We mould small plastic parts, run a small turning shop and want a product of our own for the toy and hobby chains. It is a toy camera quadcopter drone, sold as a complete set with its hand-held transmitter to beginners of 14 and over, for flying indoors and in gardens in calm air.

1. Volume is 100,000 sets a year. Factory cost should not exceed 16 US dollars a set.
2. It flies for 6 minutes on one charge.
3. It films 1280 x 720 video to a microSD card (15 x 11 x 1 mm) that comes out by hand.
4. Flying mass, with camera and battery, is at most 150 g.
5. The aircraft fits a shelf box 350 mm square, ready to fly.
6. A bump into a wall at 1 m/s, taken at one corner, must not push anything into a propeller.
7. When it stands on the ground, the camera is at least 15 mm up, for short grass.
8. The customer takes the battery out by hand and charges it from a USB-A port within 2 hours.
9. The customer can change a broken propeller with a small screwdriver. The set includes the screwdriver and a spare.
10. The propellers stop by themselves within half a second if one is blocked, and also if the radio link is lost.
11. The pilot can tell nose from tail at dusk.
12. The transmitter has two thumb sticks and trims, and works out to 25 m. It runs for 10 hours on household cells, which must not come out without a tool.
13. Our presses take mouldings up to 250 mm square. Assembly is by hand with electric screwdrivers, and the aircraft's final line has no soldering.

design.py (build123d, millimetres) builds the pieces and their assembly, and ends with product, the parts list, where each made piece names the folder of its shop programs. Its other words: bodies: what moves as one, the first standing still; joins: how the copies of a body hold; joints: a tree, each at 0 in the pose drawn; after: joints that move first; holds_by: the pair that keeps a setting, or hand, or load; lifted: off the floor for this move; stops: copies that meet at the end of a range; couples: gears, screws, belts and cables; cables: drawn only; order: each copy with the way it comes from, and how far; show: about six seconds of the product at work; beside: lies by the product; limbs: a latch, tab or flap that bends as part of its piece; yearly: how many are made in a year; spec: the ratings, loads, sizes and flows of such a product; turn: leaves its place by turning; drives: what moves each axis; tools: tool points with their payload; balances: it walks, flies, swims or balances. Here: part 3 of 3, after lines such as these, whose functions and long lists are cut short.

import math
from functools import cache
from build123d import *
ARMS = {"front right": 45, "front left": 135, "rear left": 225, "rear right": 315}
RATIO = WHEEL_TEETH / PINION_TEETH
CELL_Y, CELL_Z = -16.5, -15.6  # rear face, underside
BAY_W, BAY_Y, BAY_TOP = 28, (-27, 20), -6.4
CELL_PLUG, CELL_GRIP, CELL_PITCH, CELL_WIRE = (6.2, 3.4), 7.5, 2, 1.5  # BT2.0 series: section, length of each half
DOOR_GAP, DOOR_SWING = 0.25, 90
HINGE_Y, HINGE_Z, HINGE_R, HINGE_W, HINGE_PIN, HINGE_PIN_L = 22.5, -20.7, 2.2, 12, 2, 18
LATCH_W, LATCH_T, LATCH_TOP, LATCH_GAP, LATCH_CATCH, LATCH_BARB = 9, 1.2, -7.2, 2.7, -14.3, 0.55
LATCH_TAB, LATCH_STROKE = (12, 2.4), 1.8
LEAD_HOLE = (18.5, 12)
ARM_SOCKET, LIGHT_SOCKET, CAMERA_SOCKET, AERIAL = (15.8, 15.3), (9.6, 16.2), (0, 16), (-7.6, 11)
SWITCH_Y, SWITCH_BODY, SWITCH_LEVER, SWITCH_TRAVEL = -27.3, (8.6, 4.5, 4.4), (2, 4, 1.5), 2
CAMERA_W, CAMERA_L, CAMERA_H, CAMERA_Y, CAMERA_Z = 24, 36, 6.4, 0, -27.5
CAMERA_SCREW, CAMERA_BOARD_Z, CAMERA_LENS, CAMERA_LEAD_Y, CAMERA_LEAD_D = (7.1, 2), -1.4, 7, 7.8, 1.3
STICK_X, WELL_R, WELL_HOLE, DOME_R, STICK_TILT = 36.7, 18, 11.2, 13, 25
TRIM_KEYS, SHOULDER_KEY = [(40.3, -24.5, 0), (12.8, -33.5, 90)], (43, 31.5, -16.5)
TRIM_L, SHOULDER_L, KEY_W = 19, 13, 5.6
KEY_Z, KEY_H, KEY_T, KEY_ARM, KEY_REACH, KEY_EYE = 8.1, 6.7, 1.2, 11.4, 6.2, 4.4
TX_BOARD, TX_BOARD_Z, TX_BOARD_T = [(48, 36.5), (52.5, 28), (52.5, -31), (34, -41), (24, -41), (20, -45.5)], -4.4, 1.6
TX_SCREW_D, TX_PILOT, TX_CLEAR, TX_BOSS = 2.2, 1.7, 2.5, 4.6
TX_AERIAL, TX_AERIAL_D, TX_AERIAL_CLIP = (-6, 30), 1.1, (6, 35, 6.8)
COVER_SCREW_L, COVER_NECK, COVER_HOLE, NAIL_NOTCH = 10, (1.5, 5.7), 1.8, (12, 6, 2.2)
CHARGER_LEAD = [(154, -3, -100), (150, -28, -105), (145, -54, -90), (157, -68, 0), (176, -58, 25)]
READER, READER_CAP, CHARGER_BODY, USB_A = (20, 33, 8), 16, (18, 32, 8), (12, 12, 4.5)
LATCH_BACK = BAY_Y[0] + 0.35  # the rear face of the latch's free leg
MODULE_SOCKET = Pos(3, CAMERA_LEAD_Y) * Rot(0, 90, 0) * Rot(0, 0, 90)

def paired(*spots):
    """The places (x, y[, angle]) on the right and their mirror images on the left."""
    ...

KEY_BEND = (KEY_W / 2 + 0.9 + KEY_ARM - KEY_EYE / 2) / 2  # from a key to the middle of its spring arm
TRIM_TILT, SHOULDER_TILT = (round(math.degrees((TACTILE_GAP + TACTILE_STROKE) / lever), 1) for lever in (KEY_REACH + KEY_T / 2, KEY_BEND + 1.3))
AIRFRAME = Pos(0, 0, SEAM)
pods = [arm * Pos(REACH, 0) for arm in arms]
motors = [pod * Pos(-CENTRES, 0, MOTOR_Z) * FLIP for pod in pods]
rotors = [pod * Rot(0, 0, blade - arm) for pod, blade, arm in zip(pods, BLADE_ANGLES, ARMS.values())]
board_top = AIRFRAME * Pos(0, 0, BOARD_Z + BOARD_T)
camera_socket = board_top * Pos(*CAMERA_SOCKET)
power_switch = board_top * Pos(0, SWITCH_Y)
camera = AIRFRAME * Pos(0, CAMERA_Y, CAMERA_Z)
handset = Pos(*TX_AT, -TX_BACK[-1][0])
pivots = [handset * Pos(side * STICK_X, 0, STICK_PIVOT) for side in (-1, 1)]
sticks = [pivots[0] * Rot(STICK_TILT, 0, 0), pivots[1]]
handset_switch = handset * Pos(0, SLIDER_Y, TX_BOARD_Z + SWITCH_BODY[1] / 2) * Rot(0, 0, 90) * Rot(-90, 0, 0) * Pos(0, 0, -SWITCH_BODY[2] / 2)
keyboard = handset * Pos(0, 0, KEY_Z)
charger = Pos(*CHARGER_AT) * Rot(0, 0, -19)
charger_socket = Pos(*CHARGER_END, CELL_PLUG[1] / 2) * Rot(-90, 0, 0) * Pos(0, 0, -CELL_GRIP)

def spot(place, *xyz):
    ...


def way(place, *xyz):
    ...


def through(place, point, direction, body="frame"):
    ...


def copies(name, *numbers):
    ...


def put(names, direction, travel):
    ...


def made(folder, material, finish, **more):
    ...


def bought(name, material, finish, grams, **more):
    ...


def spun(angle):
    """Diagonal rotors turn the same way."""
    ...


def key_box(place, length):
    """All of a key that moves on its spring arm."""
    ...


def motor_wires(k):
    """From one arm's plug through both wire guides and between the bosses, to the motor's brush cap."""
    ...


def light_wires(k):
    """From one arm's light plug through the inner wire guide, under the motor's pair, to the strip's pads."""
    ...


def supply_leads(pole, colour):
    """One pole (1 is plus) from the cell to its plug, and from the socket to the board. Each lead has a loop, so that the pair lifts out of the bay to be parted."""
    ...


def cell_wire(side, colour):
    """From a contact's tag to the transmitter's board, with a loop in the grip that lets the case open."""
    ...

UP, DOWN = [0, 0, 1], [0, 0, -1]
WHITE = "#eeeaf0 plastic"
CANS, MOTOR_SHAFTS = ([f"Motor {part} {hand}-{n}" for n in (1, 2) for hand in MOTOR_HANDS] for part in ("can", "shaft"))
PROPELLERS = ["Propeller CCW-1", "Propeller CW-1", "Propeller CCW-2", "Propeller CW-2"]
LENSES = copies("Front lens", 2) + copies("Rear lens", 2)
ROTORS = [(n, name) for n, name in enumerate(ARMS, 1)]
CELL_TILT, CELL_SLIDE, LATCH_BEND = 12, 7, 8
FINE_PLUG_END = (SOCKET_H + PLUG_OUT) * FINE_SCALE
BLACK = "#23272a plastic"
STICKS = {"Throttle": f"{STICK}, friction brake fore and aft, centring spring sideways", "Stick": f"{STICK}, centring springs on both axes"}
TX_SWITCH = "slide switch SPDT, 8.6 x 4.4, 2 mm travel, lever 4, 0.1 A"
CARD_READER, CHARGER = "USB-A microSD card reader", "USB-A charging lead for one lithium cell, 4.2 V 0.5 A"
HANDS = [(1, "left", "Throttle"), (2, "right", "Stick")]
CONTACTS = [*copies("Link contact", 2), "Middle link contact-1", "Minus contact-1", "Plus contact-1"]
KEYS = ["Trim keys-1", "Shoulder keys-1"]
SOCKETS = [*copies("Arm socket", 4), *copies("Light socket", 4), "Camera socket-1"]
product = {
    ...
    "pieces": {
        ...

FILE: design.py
        "Transmitter front": made("transmitter_front", "ABS", BLACK, set=True),
        "Transmitter back": made("transmitter_back", "ABS", BLACK),
        "Cell cover": made("cell_cover", "ABS", BLACK),
        "Transmitter board": made("transmitter_board", "FR4", "green plastic"),
        "Stick dome": made("stick_dome", "ABS", "black plastic"),
        "Stick grip": made("stick_grip", "ABS", "black plastic"),
        "Trim keys": made("trim_keys", "ABS", "black plastic"),
        "Shoulder keys": made("shoulder_keys", "ABS", "black plastic"),
        "Slider": made("slider", "ABS", "black plastic"),
        **{f"{kind} unit": bought(unit, "zinc steel", "zinc steel", 3.5) for kind, unit in STICKS.items()},
        **{f"{kind} {part}": bought(unit, "pom", "white plastic", 0.3) for kind, unit in STICKS.items() for part in ("gimbal", "lever")},
        "Transmitter switch": bought(TX_SWITCH, "zinc steel", "zinc steel", 0.37),
        "Transmitter switch lever": bought(TX_SWITCH, "pom", "black plastic", 0.04),
        "Pilot lamp": bought("red 3 mm light-emitting diode on a spacer, 2 V 5 mA", "epoxy", "#5a1414 plastic", 0.25),
        "AAA cell": {"bought": "CELL AAA"},
        "Link contact": bought("AAA link contact plate, right-hand, with spring and snap tags", "spring steel, nickel plated", "nickel", 0.7, flexible=True),
        "Middle link contact": bought("AAA link contact plate, left-hand, with spring and snap tags", "spring steel, nickel plated", "nickel", 0.7, flexible=True),
        "Minus contact": bought("AAA contact plate with spring and barbed solder tag", "spring steel, nickel plated", "nickel", 0.45, flexible=True),
        "Plus contact": bought("AAA contact plate with barbed solder tag", "spring steel, nickel plated", "nickel", 0.3),
        **{f"{name} screw": {"bought": "TAPPING 2.2x6.5"} for name in ("Case", "Transmitter board")},
        "Cover screw": bought("captive pan-head tapping screw 2.2 x 10, neck 1.5, cross recess", "zinc steel", "zinc steel", 0.33,
                              threads=[{"male": True, "d": TX_SCREW_D, "pitch": -1, "from": [0, 0, -COVER_NECK[1]], "to": [0, 0, -COVER_SCREW_L]}]),
        "Card reader": bought(CARD_READER, "ABS", "#1d2733 plastic", 3),
        "Reader plug": bought(CARD_READER, "steel", "nickel", 1.2),
        "Reader cap": bought(CARD_READER, "PS", "clear", 1.2),  # it pulls off the plug
        "Spare propeller CCW": made("propeller_ccw", "PP", WHITE),
        "Spare propeller CW": made("propeller_cw", "PP", WHITE),
        "Charger": bought(CHARGER, "ABS", "black plastic", 6),
        "Charger plug": bought(CHARGER, "steel", "nickel", 1.2),
        "Charger socket": bought("BT2.0 in-line battery socket on the charging lead, keyed", "PA6", "#a3282c plastic", 0.25),
        "Screwdriver": bought("cross-head screwdriver PH00", "steel and PP", "#2c5a24 plastic", 4),
    },
    "bodies": {
        "frame": ["Lower shell-1"],
        **{f"{name} rotor": [f"Rotor shaft-{n}", f"Gear wheel-{n}", PROPELLERS[n - 1], f"Propeller screw-{n}"] for n, name in ROTORS},
        **{f"{name} motor": [MOTOR_SHAFTS[n - 1], f"Pinion-{n}"] for n, name in ROTORS},
        "door": ["Battery door-1", "Camera lid-1", "Camera tub-1", "Camera module-1", "Memory card-1", "Camera plug-2", *copies("Camera screw", 2)],
        "power": ["Power switch lever-1"],
        **{f"{hand} gimbal": [f"{kind} gimbal-1"] for _, hand, kind in HANDS},
        **{f"{hand} stick": [f"{kind} lever-1", *[f"Stick {part}-{n}" for part in ("dome", "grip", "screw")]] for n, hand, kind in HANDS},
        "slider": ["Transmitter switch lever-1", "Slider-1"],
    },
    "joins": [
        *[join for n, _ in ROTORS for join in (
            [f"Bush-{n}", f"Motor holder-{n}", "press"], [f"Bush-{n + 4}", f"Motor holder-{n}", "press"], [CANS[n - 1], f"Motor holder-{n}", "press"],
            [f"Pinion-{n}", MOTOR_SHAFTS[n - 1], "press"], [f"Gear wheel-{n}", f"Rotor shaft-{n}", "press"],
            [LENSES[n - 1], "Lower shell-1", "glue"], [f"Light strip-{n}", LENSES[n - 1], "glue"])],
        *[[name, "Flight board-1", "solder"] for name in (*SOCKETS, "Power switch-1")],
        ["Hinge pin-1", "Lower shell-1", "press"],
        # Plugs and card are pushed in and pulled out by hand; the contact springs of their sockets hold them
        *[[f"{kind} plug-{n}", f"{kind} socket-{n}", "press"] for kind in ("Arm", "Light") for n, _ in ROTORS],
        ["Cell plug-1", "Cell socket-1", "press"], ["Camera plug-1", "Camera socket-1", "press"], ["Camera plug-2", "Camera module-1", "press"], ["Memory card-1", "Camera module-1", "press"],
        *[[name, "Transmitter board-1", "solder"] for name in ("Throttle unit-1", "Stick unit-1", "Transmitter switch-1", "Pilot lamp-1")],
        *[[name, "Transmitter back-1", "snap"] for name in CONTACTS],
        *[[name, "Transmitter front-1", "stake"] for name in KEYS],
        ["Slider-1", "Transmitter switch lever-1", "press"],
    ],
    "joints": [
        *[{"name": f"{name} rotor", "type": "hinge", "on": "frame", "moves": f"{name} rotor", "at": spot(pods[n - 1], 0, 0, 0), "axis": UP} for n, name in ROTORS],
        *[{"name": f"{name} motor", "type": "hinge", "on": "frame", "moves": f"{name} motor", "at": spot(motors[n - 1], 0, 0, 0), "axis": UP} for n, name in ROTORS],
        {"name": "door", "type": "hinge", "on": "frame", "moves": "door", "at": spot(AIRFRAME, 0, HINGE_Y, HINGE_Z), "axis": [1, 0, 0], "range": [0, DOOR_SWING],
         "after": {"latch": LATCH_BEND}, "holds_by": ["Battery door-1", "Lower shell-1"], "lifted": True},
        {"name": "power", "type": "slide", "on": "frame", "moves": "power", "at": spot(power_switch, 0, 0, SWITCH_BODY[2] / 2), "axis": [1, 0, 0], "range": [0, SWITCH_TRAVEL]},
        # The stick units' own springs centre pitch, roll and yaw; only the throttle stays where it is put, on its brake
        *[{"name": name, "type": "hinge", "on": "frame", "moves": f"{hand} gimbal", "at": spot(pivots[n - 1], 0, 0, 0), "axis": [-1, 0, 0], "range": [back, back + 2 * STICK_TILT],
           "holds_by": hold} for (n, hand, _), name, back, hold in zip(HANDS, ("throttle", "pitch"), (0, -STICK_TILT), (["Throttle unit-1", "Throttle gimbal-1"], "hand"))],
        *[{"name": name, "type": "hinge", "on": f"{hand} gimbal", "moves": f"{hand} stick", "at": spot(pivots[n - 1], 0, 0, 0), "axis": way(sticks[n - 1], 0, 1, 0), "range": [-STICK_TILT, STICK_TILT],
           "holds_by": "hand", "after": {"throttle": STICK_TILT} if name == "yaw" else {}} for (n, hand, _), name in zip(HANDS, ("yaw", "roll"))],
        {"name": "slider", "type": "slide", "on": "frame", "moves": "slider", "at": spot(handset_switch, 0, 0, SWITCH_BODY[2] / 2), "axis": [0, 1, 0], "range": [0, SWITCH_TRAVEL]},
    ],
    "limbs": [
        {"name": "latch", "of": "Battery door-1", "box": [[-LATCH_TAB[0] / 2 - 0.2, BAY_Y[0] - 1, -20], [LATCH_TAB[0] / 2 + 0.2, LATCH_BACK + LATCH_T + LATCH_STROKE - 0.1, LATCH_TOP - LATCH_T - 0.1]],
         "at": spot(AIRFRAME, 0, LATCH_BACK + 2 * LATCH_T, LATCH_TOP - LATCH_T), "axis": [1, 0, 0], "range": [0, LATCH_BEND]},
        *[{"name": name, "of": "Trim keys-1", "box": key_box(place, TRIM_L), "at": spot(keyboard * place, 0, 0, KEY_T / 2), "axis": way(place, 0, 1, 0), "range": [-TRIM_TILT, TRIM_TILT]}
          for name, place in zip(("roll trim", "yaw trim", "pitch trim", "throttle trim"), paired(*TRIM_KEYS))],
        *[{"name": name, "of": "Shoulder keys-1", "box": key_box(place, SHOULDER_L), "at": spot(keyboard * place, 0, -KEY_BEND, KEY_T / 2), "axis": way(place, -1, 0, 0), "range": [0, SHOULDER_TILT]}
          for name, place in zip(("shutter", "flip"), paired(SHOULDER_KEY))],
    ],
    "stops": [{"joint": "door", "at": angle, "between": ["Battery door-1", "Lower shell-1"]} for angle in (0, DOOR_SWING)],
    "couples": [{"follows": f"{name} motor", "drive": f"{name} rotor", "ratio": -RATIO, "between": [f"Pinion-{n}", f"Gear wheel-{n}"]} for n, name in ROTORS],
    # At full throttle on 3.7 V a motor takes 1.3 A and turns its rotor at 6,300 rpm with 5 mN m: 0.45 N each, together 1.4 times the weight.
    # The aircraft hovers at 5,350 rpm and 1 A a motor; 1.8 A speeds a rotor up.
    "drives": [{"joint": f"{name} rotor", "by": [CANS[n - 1], MOTOR_SHAFTS[n - 1]], "rated": 0.0045, "peak": 0.007, "speed": 37800, "brake": False} for n, name in ROTORS],
    "tools": [{"on": "Camera module-1", "at": spot(camera, 0, CAMERA_L / 2, 0), "payload_kg": 0.015}],
    # Rails. Cell, 3.7 V, 3.6 A in hover and 5.5 A at full throttle, through its protection board and the 9 A in-line plug to the pads J1 of the flight board.
    #   Switched 3.7 V, 0.3 A, behind the 0.5 A fuse F1 and MOSFET Q6: lights, camera and regulator. The power switch carries only Q6's gate current.
    #   Logic 3.0 V, 40 mA: controller, gyro and radio. Transmitter: four cells, 6 V, 30 mA, through a 0.1 A fuse and its switch.
    # Motors 1 to 4: low-side MOSFETs Q1 to Q4 (5.7 A, flyback diodes D1 to D4), by the 2 A plugs J2 to J5; 1.3 A each, 1.8 A peak.
    #   The controller reads each motor's current on its own 20 milliohm shunt (R31 to R34) and trims the duty to 1.8 A at most;
    #   a rotor that stays at this limit for 0.2 s is blocked, and all four stop until the throttle has been pulled back.
    #   All four are wired alike. The anticlockwise motors (front right, rear left) and the clockwise ones are different parts.
    # Lights: transistor Q5, by the plugs J11 to J14. Camera: supply and trigger by the three-core lead from J6.
    # The gyro and the radio are on the board. Aircraft and transmitter each have a quarter-wave wire aerial on their pad J9. No brakes, no encoders.
    # Stop: the power switch drops the logic rail, and the gate resistors shut all four MOSFETs; so does loss of signal.
    "cables": [
        *[wire for k in range(4) for wire in (*motor_wires(k), *light_wires(k))],
        *supply_leads(1, "red"), *supply_leads(-1, "black"),
        {"d": CAMERA_LEAD_D, "finish": "yellow plastic", "through": [
            through(camera_socket, (0, 0, FINE_PLUG_END), (0, 0, 1)), through(AIRFRAME, (5, 11, 9), (1, -0.7, 0)), through(AIRFRAME, (17, 7, 6), (1, 0, -0.5)),
            through(AIRFRAME, (22, 9, -3), (0, 0.2, -1)), through(AIRFRAME, (*LEAD_HOLE, -18), (0, 0, -1)),
            through(AIRFRAME, (21.5, 16, -25.5), (1, 0.5, -0.8)), through(AIRFRAME, (27, 12.5, CAMERA_Z), (0, -1, 0)),  # the loop that the door pulls out
            through(camera, (21.5, CAMERA_LEAD_Y, 0), (-1, 0, 0), "door"), through(camera * MODULE_SOCKET, (0, 0, FINE_PLUG_END), (0, 0, -1), "door")]},
        {"d": 0.7, "finish": "grey plastic", "through": [through(board_top, (*AERIAL, 0), (0, 0, 1)), through(AIRFRAME, (AERIAL[0], 6, 11), (0, -1, 0.4)), through(AIRFRAME, (AERIAL[0], -8, 12), (0, -1, 0))]},
        {"d": TX_AERIAL_D, "finish": "grey plastic", "through": [
            through(handset, (*TX_AERIAL, TX_BOARD_Z), (0, 0, 1)), through(handset, (TX_AERIAL[0] + 1, TX_AERIAL[1] + 2, 3), (0.4, 0.5, 1)),
            *[through(handset * Pos(*TX_AERIAL_CLIP), (x, 0, 0), (1, 0, 0)) for x in (-5, 0, 9.5)]]},
        *[cell_wire(side, colour) for side, colour in ((1, "red"), (-1, "black"))],
        *[{"d": 1.3, "finish": "black plastic", "through": [
            through(charger, (side, -CHARGER_BODY[1], CHARGER_BODY[2] / 2), (0, -1, 0)),
            *[through(Pos(x, y, 0.8) * Rot(0, 0, heading), (0, side, 0), (1, 0, 0)) for x, y, heading in CHARGER_LEAD],
            through(charger_socket, (side, 0, CELL_GRIP), (0, 0, -1))]} for side in (0.7, -0.7)],
    ],
    "order": [
        *[step for n, name in ROTORS for step in (
            {"group": f"{name} motor", "steps": [{"put": [CANS[n - 1], MOTOR_SHAFTS[n - 1]]}, put(f"Pinion-{n}", DOWN, 8)]},
            {"group": f"{name} wheel", "steps": [{"put": [f"Gear wheel-{n}"]}, put(f"Rotor shaft-{n}", UP, 8)]},
            {"group": f"{name} drive", "steps": [{"put": [f"Motor holder-{n}"]}, put(f"Bush-{n}", DOWN, 6), put(f"Bush-{n + 4}", UP, 6), put(f"@{name} motor", UP, 32), put(f"@{name} wheel", DOWN, 40)]})],
        {"group": "board", "steps": [{"put": ["Flight board-1"]}, put(SOCKETS, UP, 8), put(["Power switch-1", "Power switch lever-1"], UP, 8)]},
        {"group": "cell lead", "steps": [{"put": ["Cell socket-1"]}, put("Cell plug-1", [1, 0, 0], 8)]},
        {"group": "camera module", "steps": [{"put": ["Camera module-1"]}, put("Camera plug-2", [1, 0, 0], 8)]},
        {"group": "camera", "steps": [{"put": ["Battery door-1"]}, put("Camera lid-1", DOWN, 12), put("@camera module", DOWN, 12), put("Camera tub-1", DOWN, 12),
                                      put(copies("Camera screw", 2), DOWN, 14), put("Memory card-1", [0, -1, 0], 18)]},
        {"put": ["Lower shell-1"]},
        put(LENSES, UP, 20), put(copies("Light strip", 4), UP, 20),
        *[put(f"@{name} drive", UP, 22) for name in ARMS],
        put("@board", UP, 15), put(copies("Board screw", 4), UP, 15), put(copies("Light plug", 4), UP, 12), put(copies("Arm plug", 4), UP, 12),
        {"put": ["Flight cell-1"], "turn": {"at": spot(AIRFRAME, 0, BAY_Y[1] - 0.1, CELL_Z), "axis": [1, 0, 0], "angle": CELL_TILT},
         "path": [[0, -CELL_SLIDE * math.cos(math.radians(CELL_TILT)), -CELL_SLIDE * math.sin(math.radians(CELL_TILT))], [0, 0, -30]]},
        put("@cell lead", DOWN, 25),  # mated outside the bay, then laid in behind the cell
        put("@camera", DOWN, 30), put("Hinge pin-1", [1, 0, 0], 22), put("Camera plug-1", UP, 12),
        put("Upper shell-1", UP, 30), put(copies("Shell screw", 16), DOWN, 20),
        *[put(f"Guard-{n}", way(pods[n - 1], 1, 0, 0), 18) for n, _ in ROTORS],
        put(copies("Guard screw", 8), UP, 22), put(PROPELLERS, UP, 12),
        *[put(f"Propeller screw-{n}", way(rotors[n - 1], 0, -1, 0), 10) for n, _ in ROTORS],
        put(copies("Skid", 2), DOWN, 10), put(copies("Skid screw", 8), DOWN, 12),
        {"group": "transmitter board", "steps": [
            {"put": ["Transmitter board-1"]}, *[put([f"{kind} {part}-1" for part in ("unit", "gimbal", "lever")], UP, 10) for kind in STICKS],
            put(["Transmitter switch-1", "Transmitter switch lever-1"], UP, 10), put("Pilot lamp-1", UP, 10), put("Slider-1", UP, 10),
            *[put(f"Stick dome-{n}", way(sticks[n - 1], 0, 0, 1), 22) for n, *_ in HANDS]]},
        {"group": "transmitter back", "steps": [{"put": ["Transmitter back-1"]}, *[put(contact, DOWN, 18) for contact in CONTACTS]]},
        {"group": "transmitter", "steps": [
            {"put": ["Transmitter front-1"]}, put(KEYS, DOWN, 18), put("@transmitter board", DOWN, 35), put(copies("Transmitter board screw", 4), DOWN, 10),
            put("@transmitter back", DOWN, 15), put(copies("Case screw", 4), DOWN, 30), put(copies("AAA cell", 4), DOWN, 16), put("Cell cover-1", DOWN, 8), put(copies("Cover screw", 2), DOWN, 12),
            *[put(f"Stick {part}-{n}", way(sticks[n - 1], 0, 0, 1), 12) for n, *_ in HANDS for part in ("grip", "screw")]]},
        put("@transmitter", UP, 90),
        put(["Card reader-1", "Reader plug-1", "Reader cap-1"], UP, 12), put(["Charger-1", "Charger plug-1"], UP, 12), put(["Charger socket-1", "Screwdriver-1"], UP, 12), put(["Spare propeller CCW-1", "Spare propeller CW-1"], UP, 12),
    ],
    "show": [
        {"move": {"power": SWITCH_TRAVEL, "slider": SWITCH_TRAVEL}, "seconds": 0.5},
        {"light": True, "seconds": 0.5},
        {"move": {"throttle": STICK_TILT, **spun(360)}, "seconds": 1.5},
        {"move": {"throttle": 40, "pitch": 15, **spun(1440)}, "seconds": 1.5, "steady": True},
        {"move": {"throttle": STICK_TILT, "pitch": 0, "yaw": -15, "roll": 15, **spun(2520)}, "seconds": 1.5, "steady": True},
        {"move": {"throttle": 0, "yaw": 0, "roll": 0, **spun(2880)}, "seconds": 1},
    ],
    "spec": {"grams": 255, "volts": 3.7, "watts": 14, "run_hours": 0.1},
    "beside": ["Transmitter back-1", "Card reader-1", "Reader plug-1", "Reader cap-1", "Charger-1", "Charger plug-1", "Charger socket-1", "Screwdriver-1", "Spare propeller CCW-1", "Spare propeller CW-1"],
}
